Our field station trains astronaut and diver crews on the shore and on the seabed.
We need an amphibious scout rover on four legged wheels to drive beside them, carry tools and show the operator what is around. Our own workshop will build and maintain it.

1. Volume: two rovers a year.
2. Size and mass: at most 1,250 mm long, 750 mm wide and 950 mm high. At most 35 kg in air without payload, so that two people can carry it.
3. Weight in sea water: 3 to 6 kg, so that it grips the bottom and one diver can lift it.
4. Environment: sea water to 50 m depth, IP68, sand and surf. On land, air up to 30 °C.
5. Payload: 10 kg on top. Our small accessories fasten to 3 mm holes on a 50 mm grid.
6. Driving with full payload: 0.6 m/s on firm level ground, slopes of 20 degrees, steps of 100 mm. Ground clearance never below 100 mm. Any wheel must deliver 27 N m briefly to free itself from between stones.
7. Uneven ground: all four wheels stay in contact when one stands 250 mm higher than the rest.
8. Endurance: two hours of mixed driving and standing on one charge. Charging must not require opening anything watertight.
9. View: a live picture all round, from 25 degrees below the horizon to 15 above, in air and under water.
10. Link: our gigabit Ethernet tether, 7 mm in diameter, which will be pulled and dragged.
11. Stopping: drive power goes off within 1 s when the operator's commands cease. A person 2 m behind the rover must also be able to stop it by hand.
12. Repair: a failed wheel drive is exchanged ashore with hand tools.

The designer's answer:

**What the ground asks of a wheel**

I size for the brief's limits: 35 kg plus 10 kg payload, or 441 N.
- Slope of 20 degrees: 441 × sin 20° × 0.205 m / 4 = 7.7 N m per wheel on average.
- Step: a foot planted 195 mm ahead of the axle lifts a quarter of the weight, 110 × 0.195 = 21.5 N m.
- Jammed wheel: 27 N m, as the brief states.

For strength I let one wheel carry half the weight, 220 N, and skid sideways at a grip of 0.6, or 132 N.

**Why five legs**

The feet reach 205 mm from the axle, and the keel lies 58 mm below it. With fewer legs the hub sinks further between two feet. Four legs leave about 97 mm under the keel, which misses the 100 mm, and five leave about 115 mm. More legs lower the next foot: with one foot straight down, the next one's lower edge is about 118 mm up with five legs, but only 85 mm with six. Five is the count that serves both needs with margin.

Each wheel is routed from 16 mm acetal sheet as five open loops with 5 mm walls, so the legs give a little. I estimate 37 MPa at 27 N m on a single foot, against a yield of about 65 MPa. This is to be tested. Rubber feet spread the load on sand. Forty a year justify a simple press mould. A toothed belt between the feet grips edges that the feet miss.

**A flooded frame**

A dry hull the size of the tub, 600 × 380 × 135 mm, would displace 31 litres. That is over 20 litres more than separate housings do, so it would need over 20 kg of ballast and break the mass limit. I let the frame flood and seal only what must stay dry.

The frame is 10 mm polyethylene plate, which does not corrode and floats slightly. For two rovers a year, routing needs no tooling. Windows and crossed braces save mass and let water drain. Countersunk M3 screws go into the plates' edges.

**Keeping four wheels down**

A rigid frame would lift a wheel on a 250 mm rock. Four sprung arms would add four pivots and springs in sand. One passive roll joint between the tub and a rear box does the same with one pivot. At 30 degrees each way and a track of 651 mm it allows 651 × sin 30° = 325 mm.

Both rear drives at peak put 54 N m of pitch into this joint. In reverse the front body's weight, at most 220 N at 119 mm from the rear axle, adds 26, so I take 80 N m. The two acetal bushes stand 54 mm apart, so one carries up to 80 / 0.054 + 110 = 1,590 N, or 3.2 MPa over 35 × 14 mm. A spine in the tub and two ribs in the box spread the moment into the plates. The titanium shaft is hollow, and its 26 mm bore passes the rear cable's 25.4 mm plug without its locking sleeve.

There is no steering axis. The two sides run at different speeds, which saves seals but loads the wheels in turns.

**Four sealed drives**

Motors in a central hull would need long shafts across the frame. I give each wheel its own titanium housing instead, with O-rings at fixed joints and two 10 bar lip seals at the shaft.

- The motor gives 0.5 N m. Through a 50:1 strain wave gear at 60% efficiency that is 15 N m continuous.
- The peak of 27 N m needs 0.9 N m of the motor's 1.4, and is below the gear's 34.
- At 34 rpm the feet step 5 × 241 mm a turn, or 0.68 m/s.

The gear and rotor are hollow, so a 3 mm rod carries the wheel's angle to an encoder behind the motor. A two-stage planetary gear would need both sun wheels bored for it.

The wheel's 220 N hangs outside the bearings. Two 25 × 42 × 9 angular contact bearings, back to back, put their pressure centres 34 mm apart. The outer one carries 220 × 70.5 / 34 = 456 N, and a skid adds up to 132 × 205 / 34 = 796 N.

An acetal collar joins each drive to the frame. Three 3 mm pins take the torque into it: 27 / 0.0355 / 3 = 254 N each, about 13 MPa over the 6.5 mm that sits in the collar.

**Dry space at 5 bar**

The battery and the computer each have a housing of 4 inch PVC pipe with 6 mm walls. A long pipe of this section buckles at about 2 × 3,000 / 0.86 × (6 / 108.3)³ = 1.2 MPa, over twice the pressure at 50 m. Warmth and creep may soften the PVC to 3,000 × 0.5 / 1.2 = 1,250 MPa before it buckles there. Cemented ends carry the threads and seal bores. Electronics hang on their lid and come out with it. Ends, lids and nuts are turned, which suits eight of each a year.

**Seeing all round without a moving part**

A panning camera needs another drive and seal. A ring of cameras needs several lenses and leads. One camera looking up at a hyperbolic mirror sees the full circle with nothing moving.

In air the view runs from 40 degrees below the horizon to 28 above. The upright tube wall bends it under water: asin(sin 40° / 1.34) = 29 degrees below, and 21 above. The acrylic tube's 8 mm wall buckles at about 25 bar by the same formula. Three sealed screws align the mirror from outside. A cord over the top holds the cap down when the air inside warms.

The pedestal carries the tower 160 mm above the rails. At 80 mm the rear wheels' upper feet, some 790 mm away, would hide what lies more than about 21 degrees below the horizon. The mirror needs 790 × (tan 25° − tan 21°) = 65 mm more than that, and the rest allows for the bending of the view under water.

The tower displaces 5.3 litres and weighs about 3 kg, so it lifts the bow. Three stainless plates on the bow's floor, 1.0 kg in all, counter that.

**Energy, cables and stopping**

The battery holds 29.6 V × 7 Ah = 207 Wh, or 104 W for two hours. It charges through a port in its lid.

Each axle has one branched cable, and the rear trunk passes through the roll joint. A ribbed clamp takes the tether's pull at the tub's rear wall.

A watchdog drops the stop line 0.5 s after the last command pulse. The same line passes a magnetic key, whose lanyard runs aft to a toggle 2 m behind.

**Building and servicing**

The tub and the open box come first, each with its half of the roll joint, then the drives, the housings, the camera tower with its pedestal, and last the wheels. To exchange a drive, take off wheel and hub, at the rear also the box's lid, unplug the drive and remove six M3 screws. Other screws keep its two housings closed.

**Check against the brief**

- Volume: met. Only the feet need a mould.
- Size: met, at 1,096 × 681 × 932 mm at the worst wheel angle.
- Mass: met. The design figure is 27 kg. My count with the harness is nearer 30.
- Weight in sea water: estimated at 4.9 kg, to be tested in a pool.
- Depth and IP68: pipes and camera tube met by calculation; lids, caps and seals to be tested.
- Sand and surf: to be tested on the shaft seals, which the hubs' skirts guard, and on the open roll bushes.
- Air at 30 °C: to be tested. The computer's heat leaves through PVC, so its modules are rated for 85 °C and it needs shade.
- Payload: met on strength by the tub's sides, 98 × 567 / 4 / 116 = 120 N on two edges of 10 × 18 mm, or 0.3 MPa. The load needs its own carrier to bridge the housings' nuts, which stand about 34 mm above the rails. It has yet to be drawn.
- Accessory grid: met, on the rear box and the tub floor.
- Speed: met, 0.68 m/s.
- Slope: met on torque with equal wheel loads, 7.7 of 15 N m on average and 110 × 0.205 × sin 56° = 19 of 27 as a foot takes over. The lower wheels carry more. 27 N m allow them 159 N each, and their share has to be worked out. Grip is to be tested.
- Step: met on reach, 118 mm, and with equal wheel loads on torque, 21.5 of 27 N m. Grip is to be tested.
- Clearance: met, about 115 mm at the lowest.
- Wheel torque: 27 N m met by motor and gear. The wheel is to be tested.
- Uneven ground: met, 325 mm against 250 + 2 × 32 with legs out of step.
- Endurance: to be tested. Rated torque at full speed on all four wheels draws over 12 A and empties the battery in under 35 minutes.
- Charging closed: met, by the port in the battery's lid.
- View: met ahead and to the sides with the rover level, 29 degrees below and 21 above in water. In two strips behind, the rear wheels' upper feet hide what lies more than about 26 degrees below the horizon in air. Under water the line 25 degrees below passes over them by about 8 mm. Even on level ground, wheels out of step lift one by up to 16 mm and so hide part of the view asked for. On uneven ground a raised rear wheel can hide more. The height limit leaves only 18 mm for a taller pedestal, so the strips need a live camera on the rear box. The cord crosses the picture as a thin line on each side.
- Tether: fits, and ends at a gigabit switch. The clamp's hold is to be tested.
- Stopping: power off met, 0.5 s. By hand at 2 m met on level ground, missed on slopes: there are no holding brakes, and whether a stopped rover stays put on a 20 degree slope is to be tested. It could roll on to the person behind it, so before release each motor must get a spring-applied brake that closes when the stop line drops. It must hold at least 19 / 50 = 0.38 N m, which a foot asks on that slope with equal wheel loads. Its place on the rotor shaft, the longer motor housing and the coil's supply have to be worked out, and with them the weight in sea water and the endurance.
- Drive exchange: met at the rear. At the front the plug is reached under the pedestal's 140 mm high arch, which is to be tested.

The model does not have the brakes, the live rear camera or the payload's carrier yet.

These weak spots stay open. Skid turns with full payload on firm land need up to 110 × 0.6 × 0.205 = 13.5 N m per wheel on average, close to the continuous rating, and bend the legs sideways, so they must stay the exception until the motors' heat and the legs' fatigue are worked out. Under water the front axle carries only about 1.7 kg and may go light near full speed on ground with good grip. The tall pedestal gives the tower's drag a longer lever, so for dives without payload the controller's limit has to be set to 0.5 m/s, which cuts the drag to (0.5 / 0.68)² = 54%. If the bow still goes light, the 6 kg limit leaves about 1 kg for the brakes, the rear camera and more trim plates together.

design.py (build123d, millimetres) builds the pieces and their assembly, and ends with product, the parts list, where each made piece names the folder of its shop programs. Its other words: bodies: what moves as one, the first standing still; joins: how the copies of a body hold; joints: a tree, each at 0 in the pose drawn; holds_by: the pair that keeps a setting, or hand, or load; stops: copies that meet at the end of a range; couples: gears, screws, belts and cables; rolls: how it runs on the floor; cables: drawn only; order: each copy with the way it comes from, and how far; show: about six seconds of the product at work; comes_out: pulls right out; along: threaded on before the wire is fixed; wobbles: wheels off centre; carries: the load of its use; yearly: how many are made in a year; spec: the ratings, loads, sizes and flows of such a product; drives: what moves each axis; tools: tool points with their payload; unit: two parts of one bought reducer or screw. Part 1 of 4:

FILE: design.py
"""Amphibious scout rover: four star wheels, a lattice frame with a passive roll joint, and a panoramic camera tower."""

from math import atan2, cos, degrees, hypot, radians, sin, sqrt, tan
from typing import NamedTuple

from build123d import *


# ---- Star wheel: u runs along a leg, v across it
LEGS = 5
WHEEL_T = 16
LOOP_U, LOOP_HALF_L, LOOP_HALF_W, LOOP_TIP_R = 96, 80, 25, 9  # the oval opening of a leg
LOOP_WALL = 5
LEG_TIP = LOOP_U + LOOP_HALF_L + LOOP_WALL
WEB_R = 41  # the arch from leg to leg
ROOT_R, WINDOW_R = 7, 3  # the window under an arch ends round at the hub, where the legs bend most; its other corners are a router's
FOOT_U, FOOT_HALF_L, FOOT_HALF_H, FOOT_END_R = 180, 30, 23, 16
FOOT_W, FOOT_HEEL, FOOT_WALL = 30, 168, 4.5
FOOT_RIBS, RIB_W, RIB_H = 13, 3.6, 2
FOOT_EYE, FOOT_EYE_SLOT, FOOT_EYE_SLANT, FOOT_ROOM_W = (179, 21), (14, 7), 20, 28
TREAD_BACK, TREAD_TOOTH, TREAD_PITCH = 2, 2, 10  # open-ended toothed belt, 10 mm pitch
TREAD_SCREW, TREAD_PILOT = (2.2, 6.5), 1.7  # one in each arch
FOOT_NUT_U, FOOT_SPACER_U, FOOT_SEAT = LEG_TIP - LOOP_WALL - 1, LEG_TIP - 0.5, LEG_TIP + TREAD_BACK + 4  # a foot is bolted through the leg's tip, between two flats
FOOT_SPACER, FOOT_WASHER = (3.2, 6, 6), (3.2, 20, 1.5)  # the spacer lets the washer squeeze the rubber by 0.5
WHEEL_SLEEVE_D, WHEEL_SLEEVE_BORE, WHEEL_SLEEVE_FLANGE, WHEEL_WASHER = 12, 8.5, (20, 2), (8.4, 16, 1.6)  # the wheel's screw clamps the hub through metal
HUB_PIN_D, HUB_PIN_L, HUB_PIN_PCD = 4, 20, 26
PIN_SEAT, PIN_PRESS = 9, 0.03  # how deep and how tight a dowel sits
PHASES = (3, -5, 3, 0)
STANCE = radians(18 + min(PHASES))  # the lowest leg from upright
AXLE_Z = FOOT_U * cos(STANCE) + hypot((FOOT_HALF_H + RIB_H) * cos(STANCE), (FOOT_HALF_L + RIB_H) * sin(STANCE))

# ---- Frame: heights are measured from the axles
PLATE, GRID, CORNER_R = 10, 50, 1.8  # the windows' corners are a router's
WHEELBASE = 686
FRONT_X, REAR_X = WHEELBASE / 2, -WHEELBASE / 2
HALF_W = 190
INNER_W = HALF_W - PLATE
KEEL, RAIL, DECK = -58, 77, 237  # from this deck the mirror sees over the rear wheels' upper feet
FLOOR = KEEL + PLATE
TUB_X0, TUB_X1 = -200, 400
BOW_X, BOW_Z = 370, -26  # the slanted lower front corner
BAY_Z0, BAY_Z1, POST_W, BRACE_W = -40, 57, 8, 3
POSTS = [-125 + GRID * k for k in range(9)]
FIRST_BAY_X, LAST_BAY_X = -165, 330
PAIRS_X, SCREW_PAIR, HOLE_PAIR = [-147 + 2 * GRID * k for k in range(6)], 42, 60  # a side's screws, and the payload's holes in its top edge
WALL_BAY = (55, 165, -33, 52)
BOW_BAY = (5, 165, -13, 56)
WALL_BRACE_W = 5
GRID_WINDOW, GRID_R, GRID_HOLE = 44, 5, 3
GRID_COLUMNS = [GRID * k for k in range(-3, 4)]
FLOOR_ROWS = [GRID * k for k in range(-3, 7)]
BOX_X0, BOX_X1 = -420, -280
BOX_X, BOX_L = (BOX_X0 + BOX_X1) / 2, BOX_X1 - BOX_X0
RIB_Y, RIB_HOLE, RIB_SCREW_Z = 47, 30, (-32, -18, 36, 50)  # two ribs take the roll joint's moment to the box's rear wall
TOWER_X, PEDESTAL_L, PEDESTAL_POST, PEDESTAL_BRACE = 300, 160, 20, 7
PEDESTAL_HALF_W, PEDESTAL_FOOT = HALF_W + PLATE, 58
PEDESTAL_BAY_Z = (75, 215)
DECK_BAY_Y, DECK_RING_R = (60, 182), 76
ARCH_H, ARCH_END_R, ARCH_BAND = 140, 48, 8
DRIVE_HOLE, DRIVE_RING_R = 70.2, 56
CRADLE_X, CRADLE_TOP, CRADLE_SCREW_Y = (-93, 57), 15, (-150, -60, -15, 15, 60, 150)  # each stands 5 from a housing's shoulder
BAND_HOLE_Z, BAND_HOLE_D, HOOK_MOUTH, TRUNK_WAY = -2, 8, (165, -12), (17, 5)
SPINE_X, SPINE_KNEE_X, LAP_Z, LAP_W = (TUB_X0 + PLATE, 77), -135, -8, PLATE + 0.2  # the spine takes the roll joint's moment to the cradles
SPINE_SCREW_X, SPINE_SCREW_Z, SPINE_MOUTH, TIE_Z = (-165, -140, -112, -74, -18, 38), (48, 60), 72, 50
TRIM_X, TRIM_SIZE, TRIM_T, TRIM_PLATES = 343, (50, 170), 5, 3  # 0.9 kg under water, against the tower's lift and drag
TRIM_SPOTS = [(FLOOR_ROWS[-1] + GRID / 2, s * 1.5 * GRID) for s in (-1, 1)]
AERIAL_SCREWS = ((138, HALF_W - PLATE / 2), (198, INNER_W - PLATE / 2))
AERIAL_L, AERIAL_TIP = 96, 20
CLAMP_X, CLAMP_SCREW_Y, CLAMP_L = TUB_X0 + PLATE / 2, 15, 36
CLAMP_BORE, CLAMP_RIB_BORE, CLAMP_RIBS, CLAMP_RIB_PITCH = 6.3, 5.6, 5, 6
ACTION_X = BOX_X - GRID
EYE_SPOT, EYE_SCREW, EYE_BORE, EYE_WIRE = (5.5 * GRID, 1.5 * GRID), (4, 9), 8, 3  # a screw eye in the floor's grid turns the stop lanyard aft
EYE_Z = EYE_BORE / 2 + EYE_WIRE + 1

# ---- Wheel drive: stations along the axle, outward from the frame's side
COLLAR_D, COLLAR_T, COLLAR_L, COLLAR_PCD, COLLAR_SCREWS = 100, 7, 35, 91, 10
COLLAR_WINDOW_D, COLLAR_WINDOW_S = 13, 15
FLANGE_D, FLANGE_T, FLANGE_PCD, FLANGE_SCREWS = 78, 6, 71, 6
JOINT_S = COLLAR_L + FLANGE_T  # where the two housings meet
DRIVE_PIN, DRIVE_PINS = (3, 12), 3  # they take the drive's torque into the collar
BARREL_D, NECK_D, NOSE_D = 62, 56, 44
HUB_D, HUB_FACE_D, SKIRT_S, HUB_S, WHEEL_S = 76, 38, 95, 115, 127.5
MOTOR_OD, MOTOR_WAIST, MOTOR_END_S = 64, 56, -61  # the bay behind the board takes its plugs and the bends of their leads
SPLINE_D, SPLINE_T, SPLINE_PILOT, SPLINE_PCD, SPLINE_SCREWS = 60, 6.5, 48, 54, 12  # size 17 strain wave set
CUP_D, CUP_S, CUP_PILOT, CUP_PCD, CUP_SCREWS, WAVE_S, WAVE_BORE, WAVE_FLAT = 44, 61, 10, 19, 6, 28.5, 8, 3.5
# Two angular contact bearings 7905 stand back to back, so that their pressure cones lie 34 apart. The shaft nut closes their preload over two spacers of one length,
# and the clamp ring holds both outer rings in a JS6 bore. A skid turn moves the flexspline's teeth by 0.012
OUT_BEARING, OUT_BEARING_S = (25, 42, 9), (70, 85)
OUT_LANDS = (29, 38)  # what bears on an inner ring is no wider than the first, and on an outer ring no narrower than the second
NUT_S = OUT_BEARING_S[1] + OUT_BEARING[2]
RING_THREAD, NUT_THREAD, NUT_FLATS, NUT_FOOT = 45, 24, 30, 3  # 1 mm pitch
SEAL, SEAL_S, SLEEVE_S, SHAFT_D, SHAFT_HEX = (22, 32, 5), 103, 100.5, 20, 15
FACE_GROOVE, FACE_GROOVE_DEPTH = (60.8, 65.2), 1.2  # for O-ring 61 x 1.5
STATOR_D, STATOR_S, STACK, ROTOR_D, ROTOR_BORE = 50, 1, 14, 29, 16  # frameless motor 50 x 14
ROTOR_BEARING, ROTOR_BEARING_S = (10, 19, 5), (-10, 21)  # 6800
SHIELD_S, SHIELD_T, SHIELD_PCD = 23, 5, 55
WEB_S, WEB_T, LEAD_HOLE = -13, 8, (0, 20)
WAVE_TOP, WAVE_PITCH, ROTOR_SHAFT_BORE = JOINT_S + 1, 0.75, 4  # a thin nut holds the wave generator on the hollow rotor shaft
ANGLE_ROD, MAGNET, MAGNET_S, MAGNET_HOLDER = (3, 80), (6, 2.5), -18.5, (9, 7)  # a rod through the rotor turns the encoder's magnet with the wheel
ANGLE_ROD_S = MAGNET_S + MAGNET[1]
DRIVE_BOARD_D, DRIVE_BOARD_S, DRIVE_BOARD_PCD, BOARD_T = 50, -21, 41, 1.6
CAP_BORE, CAP_T, CAP_PCD, CAP_GROOVE_S, CAP_VENT_R = 52, 4, 58, MOTOR_END_S + 2.5, 17
CAP_S, CAP_INSIDE = MOTOR_END_S - CAP_T, MOTOR_END_S + 7
RESISTOR, RESISTOR_TAB, RESISTOR_SPOT = (16, 10.4, 3.2), 3.2, Vector(-5, -16, CAP_INSIDE)  # TO-220; it sheds the braking heat through the end cap

# ---- Roll joint: stations along x from the tub's rear face
ROLL_RANGE = 30
ROLL_D, ROLL_FLANGE_D, ROLL_FLANGE_T, ROLL_PCD, ROLL_SCREWS = 60, 78, 6, 69, 8
ROLL_GAP, SLEEVE_L = TUB_X0 - BOX_X1, 58
SLEEVE_RECESS_D, SLEEVE_RECESS_S, DRAIN_D = 55, (-43, -7), 3  # the sleeve is turned hollow between its bushes, and floods and drains through its underside
ROLL_PILOT, ROLL_SHAFT_D, ROLL_BORE, ROLL_THREAD = 50, 35, 26, 32  # the bore passes the rear axle's plug, with its locking sleeve unclipped
BUSH_D, BUSH_L, BUSH_FLANGE_D, BUSH_FLANGE_T = 40, 14, 44, 2  # each flange is shut in by the shaft's shoulder or nut
BUSH_PRESS, ROLL_PLAY, ROLL_END_PLAY = 0.09, 0.25, 0.4  # pressing a bush in takes 0.09 of the play
ROLL_NUT_S, ROLL_NUT_T, ROLL_NUT_D = PLATE + BUSH_FLANGE_T + ROLL_END_PLAY, 13, 46
# A hook spanner DIN 1810 B 45-50 draws the nut up to its shoulder. It is eased back, by 12 degrees at most, until one of its five tapped holes meets
# one of the shaft's six slots, and a dog-point screw locks it there
LOCK_HOLES, LOCK_SLOTS, LOCK_SLOT_W, LOCK_SLOT_DEPTH, LOCK_INSET, SPANNER_HOLE = 5, 6, 3.7, 7, 4.5, (5.2, 5)
LOCK_SCREW, LOCK_DOG = (5, 10), (3.5, 2.5)
STOP_PINS, STOP_PIN_D, STOP_PIN_L, STOP_R, STOP_SLOT_W, STOP_SLOT_DEPTH = 4, 6, 16, 25.5, 6.3, 6
BACKING_D, BACKING_BORE, BACKING_T = 82, 56, 4

# ---- Pressure housings: stations from a housing's middle
HOUSING_X, HOUSING_Y, HOUSING_Z = -18, 87, 37
PIPE_D, PIPE_BORE, PIPE_END = 114.3, 102.3, 123  # 4 inch schedule 40 PVC pipe
SOCKET_S, UNION_THREAD, UNION_PITCH, UNION_THREAD_S, LID_S = 85, 130, 3, 112, 143
UNION_D, UNION_S, UNION_END, UNION_MOUTH = 146, 92, 158, 100
UNION_RIBS, UNION_RIB_D, UNION_RIB_W, UNION_RIB_S, UNION_RIB_R = 12, 152, 8, (98, 146), 6.5
LID_D, LID_T, LID_BORE, LID_SPIGOT_S, LID_RECESS_D, LID_FLOOR_S = 125, 7, 102, 125, 86, 136
LID_FACE, LID_GROOVES, PORT_R, BIG_PORT_R = LID_S + LID_T, (129, 136), 36, 30
LID_PIN, LID_RIM_PCD = (4, 12), 114  # a dowel clocks each lid, and three M4 holes in its rim jack it out
KEY_R, KEY_SPACER, KEY_SLOT_W, KEY_SLOT_DEPTH = 61.5, (4.2, 7, 4), 7.2, 3.2  # a screw's head in each cradle keys the housing
BIG_CORD, BIG_GROOVE_W, BIG_GROOVE_DEPTH = 2.5, 3.3, 2  # O-rings of the lids and the tower caps
TRAY_SCREW_X, TRAY_T, TRAY_W, TRAY_TOP, TRAY_RIB_H, BOSS_H = 17, 4, 80, -8, 12, 5
RUNNERS_S, RUNNER_L, RUNNER_BORE = (-124, 86), 10, 88
BATTERY, BATTERY_S = (66, 58, 165), -109
BATTERY_END = BATTERY_S + BATTERY[2]
WRAP_T, WRAP_GAP, PAD_T, PAD_GAP = 2, 1.4, 4, 2.8  # foam, squeezed by 30%
BAR_SCREW_X, BAR_T, BAR_S = 42, 8, BATTERY_S - PAD_GAP
SHELF_TOP, SHELF_END, FUSE_X, CHARGE_FUSE_X, FUSE_S, FUSE_HOLDER = -9, 108, -14, 19, 90, (14, 16, 30)
COMPUTER_S, COMPUTER, COMPUTER_HOLES = -74, (72, 100), (64, 92)  # Pico-ITX
POWER_S, POWER_BOARD, POWER_HOLES = 44, (76, 108), (68, 76)
NETWORK_S, NETWORK, NETWORK_HOLES = 44, (54, 80), (46, 56)
INERTIAL_S, INERTIAL, INERTIAL_HOLES = -50, (44, 40), (36, 30)
BAND_D, SLEEVE_D, SLEEVE_Z, SLEEVE_X, TIE_X, END_TIE_X = 4, 36, 76, (-133, 152), (-128, -6), 145
BAND_R = (PIPE_D + BAND_D) / 2
PORT_THREAD, BIG_PORT_THREAD = 11.11, 15.88  # 7/16-20 and 5/8-18 UNF of the wet connectors
# The two shells of the wet connectors: thread, hexagon, body, locking sleeve, and how far sleeve and plug stand off the lid
SMALL_PORT = (PORT_THREAD, 16, 15.5, 22, 45, 68)  # micro circular: 2 to 8 contacts, 20 A in all
BIG_PORT = (BIG_PORT_THREAD, 22.2, 25.4, 35.5, 52, 80)  # standard circular: 6 to 10 contacts of 10 A, 50 A in all
PLUG_REACH, PORT_TAIL, TETHER_D = SMALL_PORT[-1], 14, 7

# ---- Camera tower: heights above the pedestal
TUBE_D, BASE_D, BASE_T, TOWER_H, TOP_T = 120, 128, 12, 465, 6
TUBE_BORE, TUBE_SEAT, TUBE_SEAT_L = 104, 106, 24  # a wall for 5 bar, bored true where it seals
TUBE_TOP = TOWER_H - TOP_T
PLUG_L, PLUG_GROOVES, PLUG_RECESS_D = 22, (5, 13), 92
BASE_BOSS_D, BASE_PCD, BASE_FLOOR, BASE_VENT_R = 60, 96, 18, 20
STAND_D, STAND_PCD, STAND_LEGS, STAND_NECK_Z, CAMERA_Z = 90, 76, 6, 92, 122
CAMERA_W, CAMERA_H, CAMERA_PCD = 40, 36, 34
MOUNT_Z, EXTENSION = CAMERA_Z + CAMERA_H, 8  # 5 from CS to C mount, and 3 more to focus an 18 mm lens on the mirror's image
LENS_Z = MOUNT_Z + EXTENSION
LENS_D, HOOD_D, HOOD_Z, LENS_TOP = 54, 66, 246, 271
CENTRING_Z, CENTRING_T = 192, 14
HOLDER_D, HOLDER_Z, HOLDER_FLOOR, HOLDER_TOP, HOLDER_POST_PCD = 80, 365, 15, 442, 70
HOLDER_FLANGE_D, HOLDER_PCD = 90, 80  # three screws, sealed in the cap, tilt the mirror from outside and lock it against each other
PIVOT_D, PIVOT_BORE = 13, 10  # the holder rocks on this nose under the cap; the mirror's screw goes in through it
ADJUSTER_D, ADJUSTER_L, ADJUSTER_THREAD_L, ADJUSTER_NECK = 5, 16, 8, (4.4, 2.5)  # the shoulder screw has an undercut below its head
ADJUSTER_CORD, ADJUSTER_GLAND, GLAND_BUSH_L = 1.5, (7.4, 5.5), 3.5  # a bush keeps the O-ring below that undercut, on the ground shoulder
ADJUSTER_WELL_D, ADJUSTER_SEAT = 9.5, TOWER_H - 5  # the heads lie sunk in the cap
TOP_FLOOR = TUBE_TOP - 8
# The mirror's outer focus lies in the lens's pupil, at 232; it fills 14.5 degrees of the lens's half field and shows from 40 below the horizon to 28 above.
MIRROR_D, MIRROR_A, MIRROR_B, MIRROR_STEM = 68, 48, 28, 12  # three arcs follow a hyperboloid with these half axes
MIRROR_TIP, STEM_TOP = HOLDER_Z - 28, HOLDER_Z + 10.5
ROD_D, ROD_END = 5, 276
CLIP_W, CLIP_T, CLIP_H, CLIP_SCREW_Y = 30, 6, 24, 46
CORD_D, CORD_KNOT, CORD_FOOT, CORD_HITCH = 2, (146, 130), (48, 186), 75  # a sliding hitch this far above each knot draws the cord tight

# ---- Sockets on the boards, in each board's own plane
PHASE_SOCKET, BUS_SOCKET, SOCKET_H, MATED_H = (0, -14), (0, 12), 10, 17.6  # an upright Micro-Fit 3.0 socket, bare and with its plug in it
HALL_SOCKET, BRAKE_SOCKET, SMALL_SOCKET_H = (11.5, -16), (-11.2, -16.8), 4.3
BATTERY_SOCKET_X, AXLE_SOCKETS_X, FRONT_ROW, LINK_SOCKET = 21, (0, -20), 10.4 - POWER_BOARD[1] / 2, (30, 14)
COMPUTER_SOCKET, NETWORK_SOCKET, INERTIAL_SOCKET, PROBE_SOCKET = (20, 48), (5, 48), (-7, 48), (-19, 48)
INERTIAL_SOCKET_H = 7.5  # an upright JST XA socket; the leak probe's is a small JST GH
JACK_DEPTH, JACK_Z, COMPUTER_JACK_Z = 6, 7, 14  # the bought modules' sockets
LINK_X, DATA_X, SATELLITE_X, NETWORK_JACKS_X = -12, 0, 7, (-12, 0, 12)

# ---- Fasteners
PITCH = {2.5: 0.45, 3: 0.5, 4: 0.7, 5: 0.8, 6: 1, 8: 1.25, 10: 1.5, 12: 1.75, PORT_THREAD: 1.27, BIG_PORT_THREAD: 1.411}
CLEARANCE = {2.5: 2.9, 3: 3.4, 4: 4.5, 5: 5.5, 8: 8.4}
SINK_D = 6.8  # for ISO 10642 M3
X, Y, Z = Vector(1, 0, 0), Vector(0, 1, 0), Vector(0, 0, 1)


class Bore(NamedTuple):
    """A drilled hole; depth is that of its full diameter."""

    at: Vector
    along: Vector
    d: float
    depth: float
    thread: float = 0
    thread_depth: float = 0
    sink: float = 0
    reamed: bool = False


def plain(spots, along, d, depth, **more):
    return [Bore(Vector(at), along, d, depth, **more) for at in spots]


def tapped(spots, along, size, thread_depth, depth=None):
    core = round((size - PITCH[size]) * 20 + 0.01) / 20
    return plain(spots, along, core, depth or thread_depth + max(1.5, 2 * PITCH[size]), thread=size, thread_depth=thread_depth)


def for_insert(spots, along, size, depth):
    return plain(spots, along, size + 1, depth)


def polar(r, angle, z=0):
    return Vector(r * cos(radians(angle)), r * sin(radians(angle)), z)


def circle(pcd, count, z=0, start=0):
    return [polar(pcd / 2, start + 360 * k / count, z) for k in range(count)]


def corners(size, centre=(0, 0), z=0):
    return [Vector(centre[0] + a * size[0] / 2, centre[1] + b * size[1] / 2, z) for a in (-1, 1) for b in (-1, 1)]


def drill(bores):
    """Cuts the holes in the part that is being built."""
    cutters = []
    for b in bores:
        r, mouth = b.d / 2, (b.sink or b.thread or b.d) / 2
        step = [(mouth, 0), (r, mouth - r)] if b.sink else [(mouth, b.thread_depth), (r, b.thread_depth)] if b.thread else []
        side = [(0, -0.2), (mouth, -0.2), *step, (r, b.depth), (0, b.depth + r / tan(radians(59)))]
        cutter = Solid.revolve(Face(Wire.make_polygon([(u, 0, w) for u, w in side])), 360, Axis.Z)
        cutters.append(cutter.moved(facing(b.at, b.along)))
    add(cutters, mode=Mode.SUBTRACT)


def section(points, edge=0.3):
    """Half section of a turned piece from (diameter, z) corners. Square outside corners are broken by edge; a third number is a corner's own chamfer, or its radius if negative."""
    spots = [Vector(p[0] / 2, 0, p[1]) for p in points]
    turn = sum(a.cross(b).Y for a, b in zip(spots, spots[1:] + spots[:1]))
    outline, rounds = [], []
    for k, (p, here) in enumerate(zip(points, spots)):
        back, on = (spots[k - 1] - here).normalized(), (spots[(k + 1) % len(spots)] - here).normalized()
        square = abs(back.dot(on)) < 0.01 and on.cross(back).Y * turn > 0 and here.X > 0
        size = p[2] if len(p) > 2 else edge * square
        outline += [here + back * size, here + on * size] if size > 0 else [here]
        rounds += [(here, -size)] * (size < 0)
    face = Face(Wire.make_polygon(outline))
    for here, radius in rounds:
        face = face.fillet_2d(radius, [face.vertices().sort_by_distance(here)[0]])
    return face


def groove(d, root, z0, z1):
    return [(d, z0, 0), (root, z0, 0), (root, z1, 0), (d, z1, 0)]


def ring(bore, d, z0, z1, edge=0.3):
    return section([(bore, z0), (d, z0), (d, z1), (bore, z1)], edge)


def turned(outline, bores=()):
    with BuildPart() as part:
        revolve(outline, Axis.Z)
        if bores:
            drill(bores)
    return part.part


def flank_radius(half_l, half_w, tip_r):
    return ((half_l - tip_r) ** 2 + half_w**2 - tip_r**2) / (2 * (half_w - tip_r))


def oval(half_l, half_w, tip_r, grown=0):
    """An oval of four arcs, long in x."""
    flank = flank_radius(half_l, half_w, tip_r)
    centre = Vector(half_l - tip_r, 0)
    x, y, _ = centre + (centre - Vector(0, half_w - flank)).normalized() * (tip_r + grown)
    with BuildSketch() as shape:
        with BuildLine():
            for s in (1, -1):
                ThreePointArc((s * x, -y), (s * (half_l + grown), 0), (s * x, y))
                ThreePointArc((x, s * y), (0, s * (half_w + grown)), (-x, s * y))
        make_face()
    return shape.sketch


def block(x0, x1, y0, y1, r=0):
    with BuildSketch() as shape:
        with Locations(((x0 + x1) / 2, (y0 + y1) / 2)):
            RectangleRounded(abs(x1 - x0), abs(y1 - y0), r) if r else Rectangle(abs(x1 - x0), abs(y1 - y0))
    return shape.sketch


def rounded(windows, r=CORNER_R):
    """The windows with the corners that a cutter leaves; those too small for it stay shut."""
    with BuildSketch() as shape:
        for face in windows.faces():
            if 2 * face.area / face.outer_wire().length > r + 1:
                add(Face(face.outer_wire().offset_2d(-r).offset_2d(r)))
    return shape.sketch


def bay(x0, x1, y0, y1, brace, keep=None, crossed=True):
    """The windows of a truss bay with two crossed braces; keep is a disc (x, y, r) that stays solid."""
    with BuildSketch() as shape:
        add(block(x0, x1, y0, y1))
        with Locations(((x0 + x1) / 2, (y0 + y1) / 2)):
            for s in (1, -1) if crossed else ():
                Rectangle(2 * hypot(x1 - x0, y1 - y0), brace, rotation=s * degrees(atan2(y1 - y0, x1 - x0)), mode=Mode.SUBTRACT)
        if keep:
            with Locations(keep[:2]):
                Circle(keep[2], mode=Mode.SUBTRACT)
    return rounded(shape.sketch)


def at(x, y, z):
    """A point of the rover, with z measured from the axles."""
    return Vector(x, y, AXLE_Z + z)


def facing(origin, z_dir, x_dir=None):
    return Plane(origin=origin, x_dir=x_dir, z_dir=z_dir).location


# ---- Frame plates. Each lies flat, with its outer face on top.
PLATES = {
    "Right tub side": [facing(at(0, -INNER_W, 0), -Y, X)],
    "Left tub side": [facing(at(0, INNER_W, 0), Y, -X)],
    "Tub floor": [facing(at(0, 0, FLOOR), -Z, X)],
    "Tub rim": [facing(at(0, 0, RAIL - PLATE), Z, X)],
    "Tub rear wall": [facing(at(TUB_X0 + PLATE, 0, 0), -X, -Y)],
    "Tub front wall": [facing(at(TUB_X1 - PLATE, 0, 0), X, Y)],
    "Cradle": [facing(at(x - PLATE / 2, 0, 0), X, Y) for x in CRADLE_X],
    "Spine": [facing(at(0, PLATE / 2, 0), -Y, X)],
    "Pedestal top": [facing(at(TOWER_X, 0, DECK - PLATE), Z, X)],
    "Pedestal side": [facing(at(TOWER_X, s * HALF_W, 0), s * Y, -s * X) for s in (-1, 1)],
    "Pedestal arch": [facing(at(TOWER_X + s * (PEDESTAL_L / 2 - PLATE), 0, 0), s * X, s * Y) for s in (-1, 1)],
    "Box lid": [facing(at(BOX_X, 0, RAIL - PLATE), Z, X), facing(at(BOX_X, 0, FLOOR), -Z, X)],
    "Box front wall": [facing(at(BOX_X1 - PLATE, 0, 0), X, Y)],
    "Box rear wall": [facing(at(BOX_X0 + PLATE, 0, 0), -X, -Y)],
    "Box rib": [facing(at(0, s * RIB_Y + PLATE / 2, 0), -Y, X) for s in (-1, 1)],
    "Right box end": [facing(at(0, -INNER_W, 0), -Y, X)],
    "Left box end": [facing(at(0, INNER_W, 0), Y, -X)],
}


class Seam(NamedTuple):
    """A row of countersunk M3 screws through one copy into another; the heads lie at spots and look along out."""

    through: str
    into: str
    out: Vector
    spots: list


def seams():
    mid = PLATE / 2
    along_tub = [x + s * SCREW_PAIR / 2 for x in PAIRS_X for s in (-1, 1)][:-1]
    arch_x = [TOWER_X + s * (PEDESTAL_L / 2 - mid) for s in (-1, 1)]
    box_walls = (("Box rear wall-1", BOX_X0 + mid), ("Box front wall-1", BOX_X1 - mid))
    lids = (("Box lid-1", Z, RAIL), ("Box lid-2", -Z, KEEL))
    rows = [
        Seam("Tub rear wall-1", "Tub floor-1", -X, [at(TUB_X0, y, KEEL + mid) for y in [y + GRID / 2 for y in GRID_COLUMNS[:-1]] + [-PLATE, PLATE]]),
        Seam("Tub rear wall-1", "Spine-1", -X, [at(TUB_X0, 0, z) for z in SPINE_SCREW_Z]),
        Seam("Tub floor-1", "Spine-1", -Z, [at(x, 0, KEEL) for x in SPINE_SCREW_X]),
        Seam("Tub rear wall-1", "Tub rim-1", -X, [at(TUB_X0, y, RAIL - mid) for y in GRID_COLUMNS]),
        Seam("Tub front wall-1", "Tub rim-1", X, [at(TUB_X1, y, RAIL - mid) for y in GRID_COLUMNS]),
    ]
    for k in (0, 1):
        rows.append(Seam("Tub floor-1", f"Cradle-{k + 1}", -Z, [at(CRADLE_X[k], y, KEEL) for y in CRADLE_SCREW_Y]))
        rows.append(Seam("Pedestal top-1", f"Pedestal arch-{k + 1}", Z, [at(arch_x[k], y, DECK) for y in GRID_COLUMNS[1:-1:2] + [-INNER_W, INNER_W]]))
        rows += [Seam(lid, box_walls[k][0], out, [at(box_walls[k][1], y, z) for y in GRID_COLUMNS]) for lid, out, z in lids]
    for k, (s, hand) in enumerate(((-1, "Right"), (1, "Left")), 1):
        side, end, cheek, y = f"{hand} tub side-1", f"{hand} box end-1", f"Pedestal side-{k}", s * HALF_W
        rows += [
            Seam(side, "Tub floor-1", s * Y, [at(x, y, KEEL + mid) for x in along_tub]),
            Seam(side, "Tub rim-1", s * Y, [at(x, y, RAIL - mid) for x in along_tub if abs(x - arch_x[0]) > PEDESTAL_POST]),
            Seam(side, "Tub rear wall-1", s * Y, [at(TUB_X0 + mid, y, z) for z in (-40, 10, 60)]),
            Seam(side, "Tub front wall-1", s * Y, [at(TUB_X1 - mid, y, z) for z in (-20, 20, 60)]),
            Seam(cheek, side, s * Y, [at(TOWER_X + a * (PEDESTAL_L - PEDESTAL_POST) / 2 + b * mid, s * PEDESTAL_HALF_W, PEDESTAL_FOOT + 7) for a in (-1, 1) for b in (-1, 1)]),
            Seam("Pedestal top-1", cheek, Z, [at(TOWER_X + x, s * (HALF_W + mid), DECK) for x in (-65, -25, 25, 65)]),
            *[Seam(cheek, f"Pedestal arch-{n}", s * Y, [at(x, s * PEDESTAL_HALF_W, z) for z in (90, 145, 200)]) for n, x in enumerate(arch_x, 1)],
            *[Seam(end, wall, s * Y, [at(x, y, z) for z in (-25, 45)]) for wall, x in box_walls],
            Seam("Box front wall-1", f"Box rib-{k}", X, [at(BOX_X1, s * RIB_Y, z) for z in RIB_SCREW_Z]),
            Seam("Box rear wall-1", f"Box rib-{k}", -X, [at(BOX_X0, s * RIB_Y, z) for z in RIB_SCREW_Z[1:3]]),
            *[Seam(lid, end, out, [at(BOX_X + x, s * (HALF_W - mid), z) for x in (-57, 57)]) for lid, out, z in lids],
            *[Seam(f"Aerial-{k}", plate, Z, [at(x, s * w, RAIL + PLATE)]) for plate, (x, w) in zip((side, "Tub rim-1"), AERIAL_SCREWS)],
        ]
    return rows


SEAMS = seams()
DRIVES = {
    "front right": facing(at(FRONT_X, -HALF_W, 0), -Y, X),
    "front left": facing(at(FRONT_X, HALF_W, 0), Y, -X),
    "rear right": facing(at(REAR_X, -HALF_W, 0), -Y, X),
    "rear left": facing(at(REAR_X, HALF_W, 0), Y, -X),
}


def plate_bores(name):
    """All drilled holes of a frame plate: those of its seams, and its own."""
    flat, bores = Plane(PLATES[name][0]), []
    for seam in SEAMS:
        way = flat.to_local_coords(flat.origin - seam.out)
        if seam.through == f"{name}-1":
            bores += plain([flat.to_local_coords(p) for p in seam.spots], way, CLEARANCE[3], PLATE + 0.5, sink=SINK_D)
        if seam.into == f"{name}-1":
            bores += tapped([flat.to_local_coords(p - seam.out * PLATE) for p in seam.spots], way, 3, PLATE + 1)
    for drive, place in DRIVES.items():
        if name == {"front right": "Right tub side", "front left": "Left tub side", "rear right": "Right box end", "rear left": "Left box end"}[drive]:
            bores += tapped([flat.to_local_coords(Plane(place).from_local_coords(p)) for p in circle(COLLAR_PCD, COLLAR_SCREWS)], -Z, 4, PLATE + 1.5, PLATE + 3)
    nodes = [y + GRID / 2 for y in GRID_COLUMNS[:-1]]
    if name in ("Tub rear wall", "Box front wall"):
        bores += plain(circle(ROLL_PCD, ROLL_SCREWS, PLATE, 180 / ROLL_SCREWS), -Z, CLEARANCE[4], PLATE + 0.5)
    if name.endswith("tub side"):
        bores += plain([(flat.x_dir.X * (x + s * HOLE_PAIR / 2), RAIL, PLATE / 2) for x in PAIRS_X[:3] for s in (-1, 1)], -Y, GRID_HOLE, PLATE)
    if name == "Tub rear wall":
        bores += tapped([(s * CLAMP_SCREW_Y, RAIL, PLATE / 2) for s in (-1, 1)], -Y, 3, PLATE + 1)
    if name == "Box lid":
        bores += plain([(x, y, PLATE) for x in (-GRID, 0, GRID) for y in nodes], -Z, GRID_HOLE, PLATE + 0.5)
    if name == "Tub floor":
        bores += plain([(x + GRID / 2, y, PLATE) for x in FLOOR_ROWS for y in nodes if (x + GRID / 2, y) not in TRIM_SPOTS], -Z, GRID_HOLE, PLATE + 0.5)
        bores += plain([(*p, PLATE) for p in TRIM_SPOTS], -Z, CLEARANCE[3], PLATE + 0.5, sink=SINK_D)
    if name == "Pedestal top":
        bores += plain(circle(BASE_PCD, 6, PLATE), -Z, CLEARANCE[4], PLATE + 0.5)
        bores += plain(corners((2 * CORD_FOOT[0], 2 * CORD_FOOT[1]), z=PLATE), -Z, GRID_HOLE, PLATE + 0.5)
    if name == "Cradle":
        bores += plain([(s * (HOUSING_Y - BAND_R), BAND_HOLE_Z, PLATE) for s in (-1, 1)], -Z, BAND_HOLE_D, PLATE + 0.5)
        bores += tapped([(s * HOUSING_Y, HOUSING_Z - KEY_R, PLATE) for s in (-1, 1)], -Z, 4, PLATE + 1.5, PLATE + 3)
    if name == "Spine":
        bores += plain([(x, TIE_Z, PLATE) for x in TIE_X], -Z, 4.5, PLATE + 0.5)
    return bores


def plate(name, outline):
    with BuildPart() as part:
        extrude(outline, PLATE, dir=Z)
        drill(plate_bores(name))
    return part.part


def tub_side(left=False):
    edges = [FIRST_BAY_X - POST_W / 2, *POSTS]
    with BuildSketch() as shape:
        Polygon((TUB_X0, KEEL), (BOW_X, KEEL), (TUB_X1, BOW_Z), (TUB_X1, RAIL), (TUB_X0, RAIL), align=None)
        for a, b in zip(edges, edges[1:]):
            add(bay(a + POST_W / 2, b - POST_W / 2, BAY_Z0, BAY_Z1, BRACE_W), mode=Mode.SUBTRACT)
        add(bay(POSTS[-1] + POST_W / 2, LAST_BAY_X, BAY_Z0, BAY_Z1, WALL_BRACE_W, (FRONT_X, 0, DRIVE_RING_R)), mode=Mode.SUBTRACT)
        with Locations((FRONT_X, 0)):
            Circle(DRIVE_HOLE / 2, mode=Mode.SUBTRACT)
        if left:
            mirror(about=Plane.YZ, mode=Mode.REPLACE)
    return shape.sketch


def tub_floor():
    half = GRID_WINDOW / 2
    with BuildSketch() as shape:
        add(block(TUB_X0 + PLATE, BOW_X, -INNER_W, INNER_W))
        for x in FLOOR_ROWS:
            x0, x1 = x - half, x + half
            for cradle in CRADLE_X:  # a solid strip under each cradle
                if x0 < cradle + PLATE and cradle - PLATE < x1:
                    x0, x1 = (x0, cradle - PLATE) if cradle > x else (cradle + PLATE, x1)
            solid = GRID if x == FLOOR_ROWS[0] else 0 if x < SPINE_X[1] else -1  # where the roll joint and the spine bear on it
            with Locations([(0, y) for y in GRID_COLUMNS if abs(y) > solid]):
                add(block(x0, x1, -half, half, GRID_R), mode=Mode.SUBTRACT)
        with Locations([(0, y) for y in GRID_COLUMNS]):
            add(block(FLOOR_ROWS[-1] + GRID - half, BOW_X - PLATE, -half, half, GRID_R), mode=Mode.SUBTRACT)
    return shape.sketch


def tub_rim():
    with BuildSketch() as shape:
        add(block(TUB_X0 + PLATE, TUB_X1 - PLATE, -INNER_W, INNER_W))
        add(block(TUB_X0 + 2 * PLATE, TUB_X1 - 2 * PLATE, PLATE - INNER_W, INNER_W - PLATE, GRID_R), mode=Mode.SUBTRACT)  # round corners take the roll joint's pull
    return shape.sketch


def wall(z0, z1, window, roll=False):
    with BuildSketch() as shape:
        add(block(-INNER_W, INNER_W, z0, z1))
        add(bay(*window, WALL_BRACE_W), mode=Mode.SUBTRACT)
        add(bay(-window[1], -window[0], *window[2:], WALL_BRACE_W), mode=Mode.SUBTRACT)
        if roll:
            Circle(ROLL_PILOT / 2 + 0.1, mode=Mode.SUBTRACT)
    return shape.sketch


def slot(corners_of, width):
    """A slot with round ends along a polygon."""
    return Face(Wire.make_polygon(corners_of, close=False).offset_2d(width / 2))


def lap(x, way):
    """Half of the cross lap of spine and cradle; it opens upward or downward."""
    with BuildSketch() as shape:
        with Locations((x, LAP_Z + way * GRID / 2)):
            SlotCenterToCenter(GRID, LAP_W, rotation=90)
    return shape.sketch


def cradle():
    with BuildSketch() as shape:
        add(block(-INNER_W + 0.5, INNER_W - 0.5, FLOOR, CRADLE_TOP))
        fillet(shape.vertices().group_by(Axis.Y)[-1], 4)
        with Locations((-HOUSING_Y, HOUSING_Z), (HOUSING_Y, HOUSING_Z)):
            Circle(PIPE_D / 2, mode=Mode.SUBTRACT)
        add(block(-TRUNK_WAY[0], TRUNK_WAY[0], TRUNK_WAY[1], RAIL, GRID_R), mode=Mode.SUBTRACT)
        add(lap(0, 1), mode=Mode.SUBTRACT)
        for s in (-1, 1):  # an open hook, so that the band comes off without being untied
            y, z = s * HOOK_MOUTH[0], HOOK_MOUTH[1]
            add(slot([(s * (HOUSING_Y + BAND_R), BAND_HOLE_Z), (y, z), (y, RAIL)], BAND_HOLE_D), mode=Mode.SUBTRACT)
    return shape.sketch


def spine():
    (x0, x1), top, ring_r = SPINE_X, SLEEVE_Z - SLEEVE_D / 2, BACKING_D / 2 + 1
    with BuildSketch() as mouth:  # room for the backing ring, the roll nut with its spanner, and the rear axle's plug to come out of the bore
        half = [(x0 - PLATE, ring_r), (x0 + BACKING_T + 2, ring_r), (x0 + SPINE_MOUTH, ROLL_BORE / 2 + 1)]
        Polygon(*[(x, -z) for x, z in half], *half[::-1], align=None)
        fillet(mouth.vertices(), GRID_R)
    with BuildSketch() as shape:
        Polygon((x0, FLOOR), (x1, FLOOR), (x1, top), (SPINE_KNEE_X, top), (SPINE_KNEE_X - 2 * PLATE, RAIL - PLATE), (x0, RAIL - PLATE), align=None)
        fillet([v for v in shape.vertices() if v.Y > 0 and v.X > x0 + 1], GRID_R)
        add(mouth.sketch, mode=Mode.SUBTRACT)
        for x in CRADLE_X:
            add(lap(x, -1), mode=Mode.SUBTRACT)
            way = 1 if x < HOUSING_X else -1
            add(bay(*sorted((x + way * 2 * PLATE, HOUSING_X - way * PLATE / 2)), FLOOR + 16, top - 18, POST_W), mode=Mode.SUBTRACT)
    return shape.sketch


def pedestal_top():
    x = PEDESTAL_L / 2 - PEDESTAL_POST
    with BuildSketch() as shape:
        Rectangle(PEDESTAL_L, 2 * PEDESTAL_HALF_W)
        for turn in (0, 180):
            add(bay(-x, x, *DECK_BAY_Y, PEDESTAL_BRACE, (0, 0, DECK_RING_R)), rotation=turn, mode=Mode.SUBTRACT)
        Circle(BASE_BOSS_D / 2 + 0.1, mode=Mode.SUBTRACT)
    return shape.sketch


def pedestal_side():
    x, (z0, z1) = PEDESTAL_L / 2 - PEDESTAL_POST, PEDESTAL_BAY_Z
    drop = PEDESTAL_BRACE / 2 * hypot(1, (z1 - z0) / (2 * x))
    with BuildSketch() as shape:
        add(block(-PEDESTAL_L / 2, PEDESTAL_L / 2, PEDESTAL_FOOT, DECK - PLATE))
        Polygon((-x, 0), (x, 0), (x, z0 - drop), (0, (z0 + z1) / 2 - drop), (-x, z0 - drop), align=None, mode=Mode.SUBTRACT)
        fillet([v for v in shape.vertices() if PEDESTAL_FOOT + 1 < v.Y < z1], CORNER_R)
        add(bay(-x, x, z0, z1, PEDESTAL_BRACE), mode=Mode.SUBTRACT)
    return shape.sketch


def pedestal_arch():
    span = HALF_W - PEDESTAL_POST
    with BuildSketch() as spandrels:
        add(block(-span, span, RAIL, RAIL + ARCH_H))
        with Locations((0, RAIL)):
            add(oval(span, ARCH_H, ARCH_END_R, ARCH_BAND), mode=Mode.SUBTRACT)
    with BuildSketch() as shape:
        add(block(-HALF_W, HALF_W, RAIL, DECK - PLATE))
        with Locations((0, RAIL)):
            add(oval(span, ARCH_H, ARCH_END_R), mode=Mode.SUBTRACT)
        add(rounded(spandrels.sketch), mode=Mode.SUBTRACT)
    return shape.sketch


def box_lid():
    with BuildSketch() as shape:
        Rectangle(BOX_L, 2 * HALF_W)
        with GridLocations(GRID, GRID, 2, len(GRID_COLUMNS)):
            RectangleRounded(GRID_WINDOW, GRID_WINDOW, GRID_R, mode=Mode.SUBTRACT)
    return shape.sketch


def box_rib():
    edge = 16
    with BuildSketch() as shape:
        add(block(BOX_X0 + PLATE, BOX_X1 - PLATE, FLOOR, RAIL - PLATE))
        add(bay(BOX_X0 + PLATE + edge, BOX_X1 - PLATE - edge, KEEL + edge + 6, RAIL - edge - 6, PLATE, (REAR_X, 0, RIB_HOLE / 2 + POST_W)), mode=Mode.SUBTRACT)
        with Locations((REAR_X, 0)):
            Circle(RIB_HOLE / 2, mode=Mode.SUBTRACT)  # passes the drive's plug
    return shape.sketch


def box_end(left=False):
    with BuildSketch() as shape:
        add(block(BOX_X0, BOX_X1, FLOOR, RAIL - PLATE))
        for x0, x1, z0, z1 in ((BOX_X0 + 18, REAR_X - 4, 10, RAIL - 16), (REAR_X + 4, BOX_X1 - 18, 10, RAIL - 16), (BOX_X0 + 18, REAR_X, FLOOR + 6, -10)):
            add(bay(x0, x1, z0, z1, 0, (REAR_X, 0, DRIVE_RING_R), crossed=False), mode=Mode.SUBTRACT)
        with Locations((REAR_X, 0)):
            Circle(DRIVE_HOLE / 2, mode=Mode.SUBTRACT)
        if left:
            mirror(about=Plane.YZ, mode=Mode.REPLACE)
    return shape.sketch


def make_right_tub_side():
    return plate("Right tub side", tub_side())


def make_left_tub_side():
    return plate("Left tub side", tub_side(left=True))


def make_tub_floor():
    return plate("Tub floor", tub_floor())


def make_tub_rim():
    return plate("Tub rim", tub_rim())


def make_tub_rear_wall():
    return plate("Tub rear wall", wall(KEEL, RAIL, WALL_BAY, roll=True))


def make_tub_front_wall():
    return plate("Tub front wall", wall(BOW_Z, RAIL, BOW_BAY))


def make_cradle():
    return plate("Cradle", cradle())


def make_spine():
    return plate("Spine", spine())


def make_pedestal_top():
    return plate("Pedestal top", pedestal_top())


def make_pedestal_side():
    return plate("Pedestal side", pedestal_side())


def make_pedestal_arch():
    return plate("Pedestal arch", pedestal_arch())


def make_box_lid():
    return plate("Box lid", box_lid())


def make_box_front_wall():
    return plate("Box front wall", wall(FLOOR, RAIL - PLATE, WALL_BAY, roll=True))


def make_box_rear_wall():
    return plate("Box rear wall", wall(FLOOR, RAIL - PLATE, WALL_BAY))


def make_box_rib():
    return plate("Box rib", box_rib())


def make_right_box_end():
    return plate("Right box end", box_end())


def make_left_box_end():
    return plate("Left box end", box_end(left=True))


TRIM_BORES = plain([(x - TRIM_X, y, TRIM_T) for x, y in TRIM_SPOTS], -Z, CLEARANCE[3], TRIM_T + 0.5)


def make_trim_weight():
    with BuildPart() as part:
        with BuildSketch():
            RectangleRounded(*TRIM_SIZE, GRID_R)
        extrude(amount=TRIM_T)
        drill(TRIM_BORES)
    return part.part


# ---- Star wheel. Its inner face is on top.
LOOP = (LOOP_HALF_L, LOOP_HALF_W, LOOP_TIP_R)
FLANK_R = flank_radius(*LOOP) + LOOP_WALL
FLANK_CENTRE = Vector(LOOP_U, LOOP_HALF_W + LOOP_WALL - FLANK_R)
BETWEEN = polar(1, 180 / LEGS)


def between_flanks(r):
    """The centre of a circle that touches the flanks of two neighbouring legs."""
    along = BETWEEN.dot(FLANK_CENTRE)
    return BETWEEN * (along + sqrt(along**2 - FLANK_CENTRE.length**2 + (FLANK_R + r) ** 2))


WEB_CENTRE = between_flanks(WEB_R)
ARCH_U = WEB_CENTRE.length - WEB_R
WHEEL_BORES = [
    *plain(circle(HUB_PIN_PCD, LEGS, WHEEL_T, 180 / LEGS), -Z, HUB_PIN_D + 0.1, HUB_PIN_L - PIN_SEAT + 1),
    *[Bore(p, -Vector(p.X, p.Y).normalized(), CLEARANCE[3], LOOP_WALL + 1) for p in circle(2 * FOOT_SPACER_U, LEGS, WHEEL_T / 2)],
    *[Bore(p, -Vector(p.X, p.Y).normalized(), TREAD_PILOT, LOOP_WALL + 0.5) for p in circle(2 * ARCH_U, LEGS, WHEEL_T / 2, 180 / LEGS)],
]


def across(point):
    """The same point on the next leg's side of the arch."""
    return BETWEEN * (2 * point.dot(BETWEEN)) - point


def star_fifth(grown=0):
    """The outline from one leg's tip to the next: the tip, then flank, arch and flank."""
    on_flank = lambda toward: FLANK_CENTRE + (toward - FLANK_CENTRE).normalized() * (FLANK_R + grown)
    shoulder, touch = on_flank(Vector(LEG_TIP - LOOP_TIP_R - LOOP_WALL, 0)), on_flank(WEB_CENTRE)
    return [arc.edge() for arc in (
        ThreePointArc((shoulder.X, -shoulder.Y), (LEG_TIP + grown, 0), shoulder), RadiusArc(shoulder, touch, -FLANK_R - grown),
        RadiusArc(touch, across(touch), WEB_R - grown), RadiusArc(across(touch), across(shoulder), -FLANK_R - grown),
    )]


def star_face(grown=0):
    return Face(Wire([arc.rotate(Axis.Z, 360 * k / LEGS) for arc in star_fifth(grown) for k in range(LEGS)]))


def gusset(r):
    """What fills the fork of two legs, out to a round of this radius."""
    centre = between_flanks(r)
    touch = centre + (FLANK_CENTRE - centre).normalized() * r
    with BuildSketch() as shape:
        Polygon((0, 0), touch, centre, across(touch), align=None)
        with Locations(centre):
            Circle(r, mode=Mode.SUBTRACT)
    return shape.sketch

def star():
    with BuildSketch() as legs:
        with PolarLocations(LOOP_U, LEGS):
            add(oval(*LOOP, LOOP_WALL))
        Circle(HUB_PIN_PCD / 2)
    with BuildSketch() as window:
        add(gusset(WEB_R))
        add(legs.sketch, mode=Mode.SUBTRACT)
        add(gusset(ROOT_R), mode=Mode.SUBTRACT)
        with Locations(WEB_CENTRE):
            Circle(WEB_R + LOOP_WALL, mode=Mode.SUBTRACT)
    with BuildSketch() as loop:
        with Locations((LOOP_U, 0)):
            add(oval(*LOOP))
        add(block(0, FOOT_NUT_U, -LOOP_U, LOOP_U), mode=Mode.INTERSECT)
        fillet(loop.vertices().group_by(Axis.X)[-1], WINDOW_R)
    outline = star_face()
    with BuildSketch() as shape:
        add(outline)
        Circle(WHEEL_SLEEVE_D / 2 + 0.05, mode=Mode.SUBTRACT)
        with PolarLocations(0, LEGS):
            add([loop.sketch, rounded(window.sketch, WINDOW_R), block(FOOT_SPACER_U, 2 * LEG_TIP, -PLATE, PLATE)], mode=Mode.SUBTRACT)
    return shape.sketch


def sleeve_seat():
    return Face(Wire.make_circle(WHEEL_SLEEVE_FLANGE[0] / 2 + 0.1, Plane.XY.offset(WHEEL_T)))


def make_star_wheel():
    with BuildPart() as part:
        extrude(star(), WHEEL_T, dir=Z)
        extrude(sleeve_seat(), WHEEL_SLEEVE_FLANGE[1], dir=-Z, mode=Mode.SUBTRACT)
        drill(WHEEL_BORES)
    return part.part


WHEEL_SLEEVE = section([
    (WHEEL_SLEEVE_BORE, 0, 0), (WHEEL_SLEEVE_FLANGE[0], 0), WHEEL_SLEEVE_FLANGE, (WHEEL_SLEEVE_D, WHEEL_SLEEVE_FLANGE[1]), (WHEEL_SLEEVE_D, WHEEL_T), (WHEEL_SLEEVE_BORE, WHEEL_T, 0),
], 0.2)


def make_wheel_sleeve():
    return turned(WHEEL_SLEEVE)


def foot_outline():
    shell = (FOOT_HALF_L, FOOT_HALF_H, FOOT_END_R)
    with BuildSketch() as room:
        with Locations((FOOT_U, 0)):
            add(oval(*shell, -FOOT_WALL), rotation=90)
        add(block(FOOT_SEAT, 2 * FOOT_U, -FOOT_ROOM_W / 2, FOOT_ROOM_W / 2), mode=Mode.INTERSECT)
    with BuildSketch() as shape:
        with Locations((FOOT_U, 0)):
            add(oval(*shell), rotation=90)
        add(block(0, FOOT_HEEL, -2 * FOOT_HALF_L, 2 * FOOT_HALF_L), mode=Mode.SUBTRACT)
        sole = Wire([e for e in shape.edges() if e.geom_type == GeomType.CIRCLE])
        for k in range(FOOT_RIBS):
            share = (k + 1) / (FOOT_RIBS + 1)
            way = sole % share
            with Locations(Location(sole @ share, degrees(atan2(way.Y, way.X)))):
                RectangleRounded(RIB_W, 2 * RIB_H, 0.8)
        with Locations((LOOP_U, 0)):
            add(oval(*LOOP, LOOP_WALL + TREAD_BACK), mode=Mode.SUBTRACT)
        add(rounded(room.sketch, 4), mode=Mode.SUBTRACT)
        with Locations(*[Location((FOOT_EYE[0], side * FOOT_EYE[1]), -side * FOOT_EYE_SLANT) for side in (1, -1)]):
            SlotOverall(*FOOT_EYE_SLOT, mode=Mode.SUBTRACT)
    return shape.sketch


def foot_screw_way(end):
    """The spacer's hole in the saddle, and the driver's in the sole."""
    with BuildPart() as part:
        revolve(section([(0, LEG_TIP - 1), (FOOT_SPACER[1], LEG_TIP - 1), (FOOT_SPACER[1], FOOT_SEAT + 1), (6.5, FOOT_SEAT + 1), (6.5, end), (0, end)], 0), Axis.Z)
    return part.part.rotate(Axis.Y, 90)


def make_foot():
    with BuildPart() as part:
        extrude(foot_outline(), FOOT_W / 2, both=True)
        add(foot_screw_way(FOOT_U + 2 * FOOT_HALF_H), mode=Mode.SUBTRACT)
    return part.part


def make_tread():
    """One strip round the wheel. It passes under the feet, where its teeth are pared off, and each foot's spacer goes through it."""
    path, outside, inside = Wire(star_fifth(TREAD_BACK)[1:]), star_face(TREAD_BACK), star_face()
    with BuildSketch() as teeth:
        half = int(path.length / 2 / TREAD_PITCH)
        for k in range(-half, half):
            share = 0.5 + (k + 0.5) * TREAD_PITCH / path.length
            spot, way = path @ share, path % share
            if spot.length < FOOT_HEEL - 3:
                with Locations(Location(spot, degrees(atan2(way.Y, way.X)) + 180)):
                    Polygon((-2.9, -0.5), (2.9, -0.5), (1.8, TREAD_TOOTH), (-1.8, TREAD_TOOTH), align=None)
    with BuildPart() as part:
        with BuildSketch():
            add(outside)
            with PolarLocations(0, LEGS):
                add(teeth.sketch)
            add(inside, mode=Mode.SUBTRACT)
        extrude(amount=WHEEL_T / 2, both=True)
        for u, d, start in ((LEG_TIP, FOOT_SPACER[1], 0), (ARCH_U, TREAD_SCREW[0], 180 / LEGS)):  # punched
            drill([Bore(p, -p.normalized(), d, 2 * TREAD_BACK) for p in circle(2 * (u + TREAD_BACK), LEGS, start=start)])
    return part.part  # its ends meet under a foot, and it is drawn closed


# ---- Wheel drive. z runs outward along the axle from the frame's side.
COLLAR = section([(MOTOR_OD + 0.1, -4), (DRIVE_HOLE - 0.2, -4, 0.5), (DRIVE_HOLE - 0.2, 0), (COLLAR_D, 0), (COLLAR_D, COLLAR_T, 0.5), (FLANGE_D + 4, COLLAR_T), (FLANGE_D, COLLAR_L), (MOTOR_OD + 0.1, COLLAR_L, 0.5)])
COLLAR_BORES = [
    *plain(circle(COLLAR_PCD, COLLAR_SCREWS, COLLAR_T), -Z, CLEARANCE[4], COLLAR_T + 0.5),
    *tapped(circle(FLANGE_PCD, FLANGE_SCREWS, COLLAR_L), -Z, 3, 9),
    *plain(circle(FLANGE_PCD, DRIVE_PINS, COLLAR_L, 15), -Z, DRIVE_PIN[0] + 0.05, DRIVE_PIN[1] - FLANGE_T + 1.5),
    *[Bore(p, -Vector(p.X, p.Y).normalized(), COLLAR_WINDOW_D, 11) for p in circle(FLANGE_D + 4, COLLAR_SCREWS, COLLAR_WINDOW_S, 180 / COLLAR_SCREWS)],
]


def make_collar():
    return turned(COLLAR, COLLAR_BORES)


GEAR_HOUSING = section([
    (SPLINE_PILOT + 0.02, JOINT_S), (FLANGE_D, JOINT_S), (FLANGE_D, JOINT_S + FLANGE_T), (BARREL_D, JOINT_S + FLANGE_T),
    (BARREL_D, 72), (NECK_D, 75), (NECK_D, SEAL_S - 2), (NOSE_D, SEAL_S - 2), (NOSE_D, HUB_S - 1),
    (SEAL[1], HUB_S - 1, 0.7), (SEAL[1], SEAL_S), (SEAL[0] + 1, SEAL_S), (SEAL[0] + 1, SEAL_S - 2), (OUT_LANDS[1], SEAL_S - 2),
    (OUT_LANDS[1], NUT_S, 0), (OUT_BEARING[1], NUT_S), (OUT_BEARING[1], OUT_BEARING_S[0] - 0.5),
    (RING_THREAD + 0.6, OUT_BEARING_S[0] - 0.5), (RING_THREAD + 0.6, OUT_BEARING_S[0] - 2.5), (RING_THREAD, OUT_BEARING_S[0] - 2.5, 0),
    (RING_THREAD, CUP_S, 0), (SPLINE_PILOT + 0.02, CUP_S),
])
GEAR_HOUSING_BORES = [
    *plain(circle(FLANGE_PCD, 2 * FLANGE_SCREWS, JOINT_S), Z, CLEARANCE[3], FLANGE_T + 0.5),
    *tapped(circle(SPLINE_PCD, SPLINE_SCREWS, JOINT_S), Z, 3, 6.5),
]


def make_gear_housing():
    with BuildPart() as part:
        revolve(GEAR_HOUSING, Axis.Z)
        revolve(ring(*FACE_GROOVE, JOINT_S, JOINT_S + FACE_GROOVE_DEPTH, 0), Axis.Z, mode=Mode.SUBTRACT)
        drill(GEAR_HOUSING_BORES)
    return part.part


PRELOAD_S = ROTOR_BEARING_S[0] - 0.6
MOTOR_HOUSING = section([
    (SPLINE_D + 0.02, JOINT_S), (FLANGE_D, JOINT_S), (FLANGE_D, COLLAR_L), (MOTOR_OD, COLLAR_L),
    *groove(MOTOR_OD, MOTOR_WAIST, SHIELD_S - 10, MOTOR_END_S + 12), (MOTOR_OD, MOTOR_END_S, 0.5),
    (CAP_BORE, MOTOR_END_S, 0.7), (CAP_BORE, WEB_S), (ROTOR_BEARING[1] - 4, WEB_S), (ROTOR_BEARING[1] - 4, PRELOAD_S, 0),
    (ROTOR_BEARING[1] + 0.01, PRELOAD_S), (ROTOR_BEARING[1] + 0.01, WEB_S + WEB_T), (STATOR_D - 2, WEB_S + WEB_T), (STATOR_D - 2, STATOR_S, 0),
    (STATOR_D + 0.03, STATOR_S), (STATOR_D + 0.03, SHIELD_S), (SPLINE_D + 0.02, SHIELD_S),
])
BOARD_POSTS = circle(DRIVE_BOARD_PCD, 3, start=30)
MOTOR_HOUSING_BORES = [
    *plain(circle(FLANGE_PCD, FLANGE_SCREWS, JOINT_S), -Z, CLEARANCE[3], FLANGE_T + 0.5),
    *tapped(circle(FLANGE_PCD, FLANGE_SCREWS, JOINT_S, 30), -Z, 3, FLANGE_T + 1, FLANGE_T + 2),
    *plain(circle(FLANGE_PCD, DRIVE_PINS, JOINT_S, 15), -Z, DRIVE_PIN[0] - PIN_PRESS, FLANGE_T + 1, reamed=True),
    *tapped(circle(SHIELD_PCD, 3, SHIELD_S, 30), -Z, 2.5, 6),
    *tapped(circle(CAP_PCD, 6, MOTOR_END_S, 30), Z, 2.5, 7),
    *tapped([p + Z * WEB_S for p in BOARD_POSTS], Z, 2.5, WEB_T + 1),
    *plain([(*LEAD_HOLE, WEB_S)], Z, 6, WEB_T + 0.5),
]


def make_motor_housing():
    return turned(MOTOR_HOUSING, MOTOR_HOUSING_BORES)


SHIELD = section([
    (ROTOR_BEARING[1] + 0.01, ROTOR_BEARING_S[1]), (26, ROTOR_BEARING_S[1]), (26, SHIELD_S), (SPLINE_D - 0.02, SHIELD_S), (SPLINE_D - 0.02, SHIELD_S + SHIELD_T),
    (ROTOR_BEARING[1] - 2.5, SHIELD_S + SHIELD_T), (ROTOR_BEARING[1] - 2.5, SHIELD_S + 3, 0), (ROTOR_BEARING[1] + 0.01, SHIELD_S + 3),
])
SHIELD_BORES = plain(circle(SHIELD_PCD, 3, SHIELD_S + SHIELD_T, 30), -Z, 2.7, SHIELD_T + 0.5)


def make_bearing_shield():
    return turned(SHIELD, SHIELD_BORES)


CAP_GROOVE_W, CAP_ROOT = 2.7, CAP_BORE - 3  # for O-ring 49 x 2
END_CAP = section([
    (0, CAP_S), (MOTOR_OD, CAP_S, 0.5), (MOTOR_OD, MOTOR_END_S), (CAP_BORE - 0.06, MOTOR_END_S),
    *groove(CAP_BORE - 0.06, CAP_ROOT, CAP_GROOVE_S, CAP_GROOVE_S + CAP_GROOVE_W), (CAP_BORE - 0.06, CAP_INSIDE, 0.5), (0, CAP_INSIDE),
])
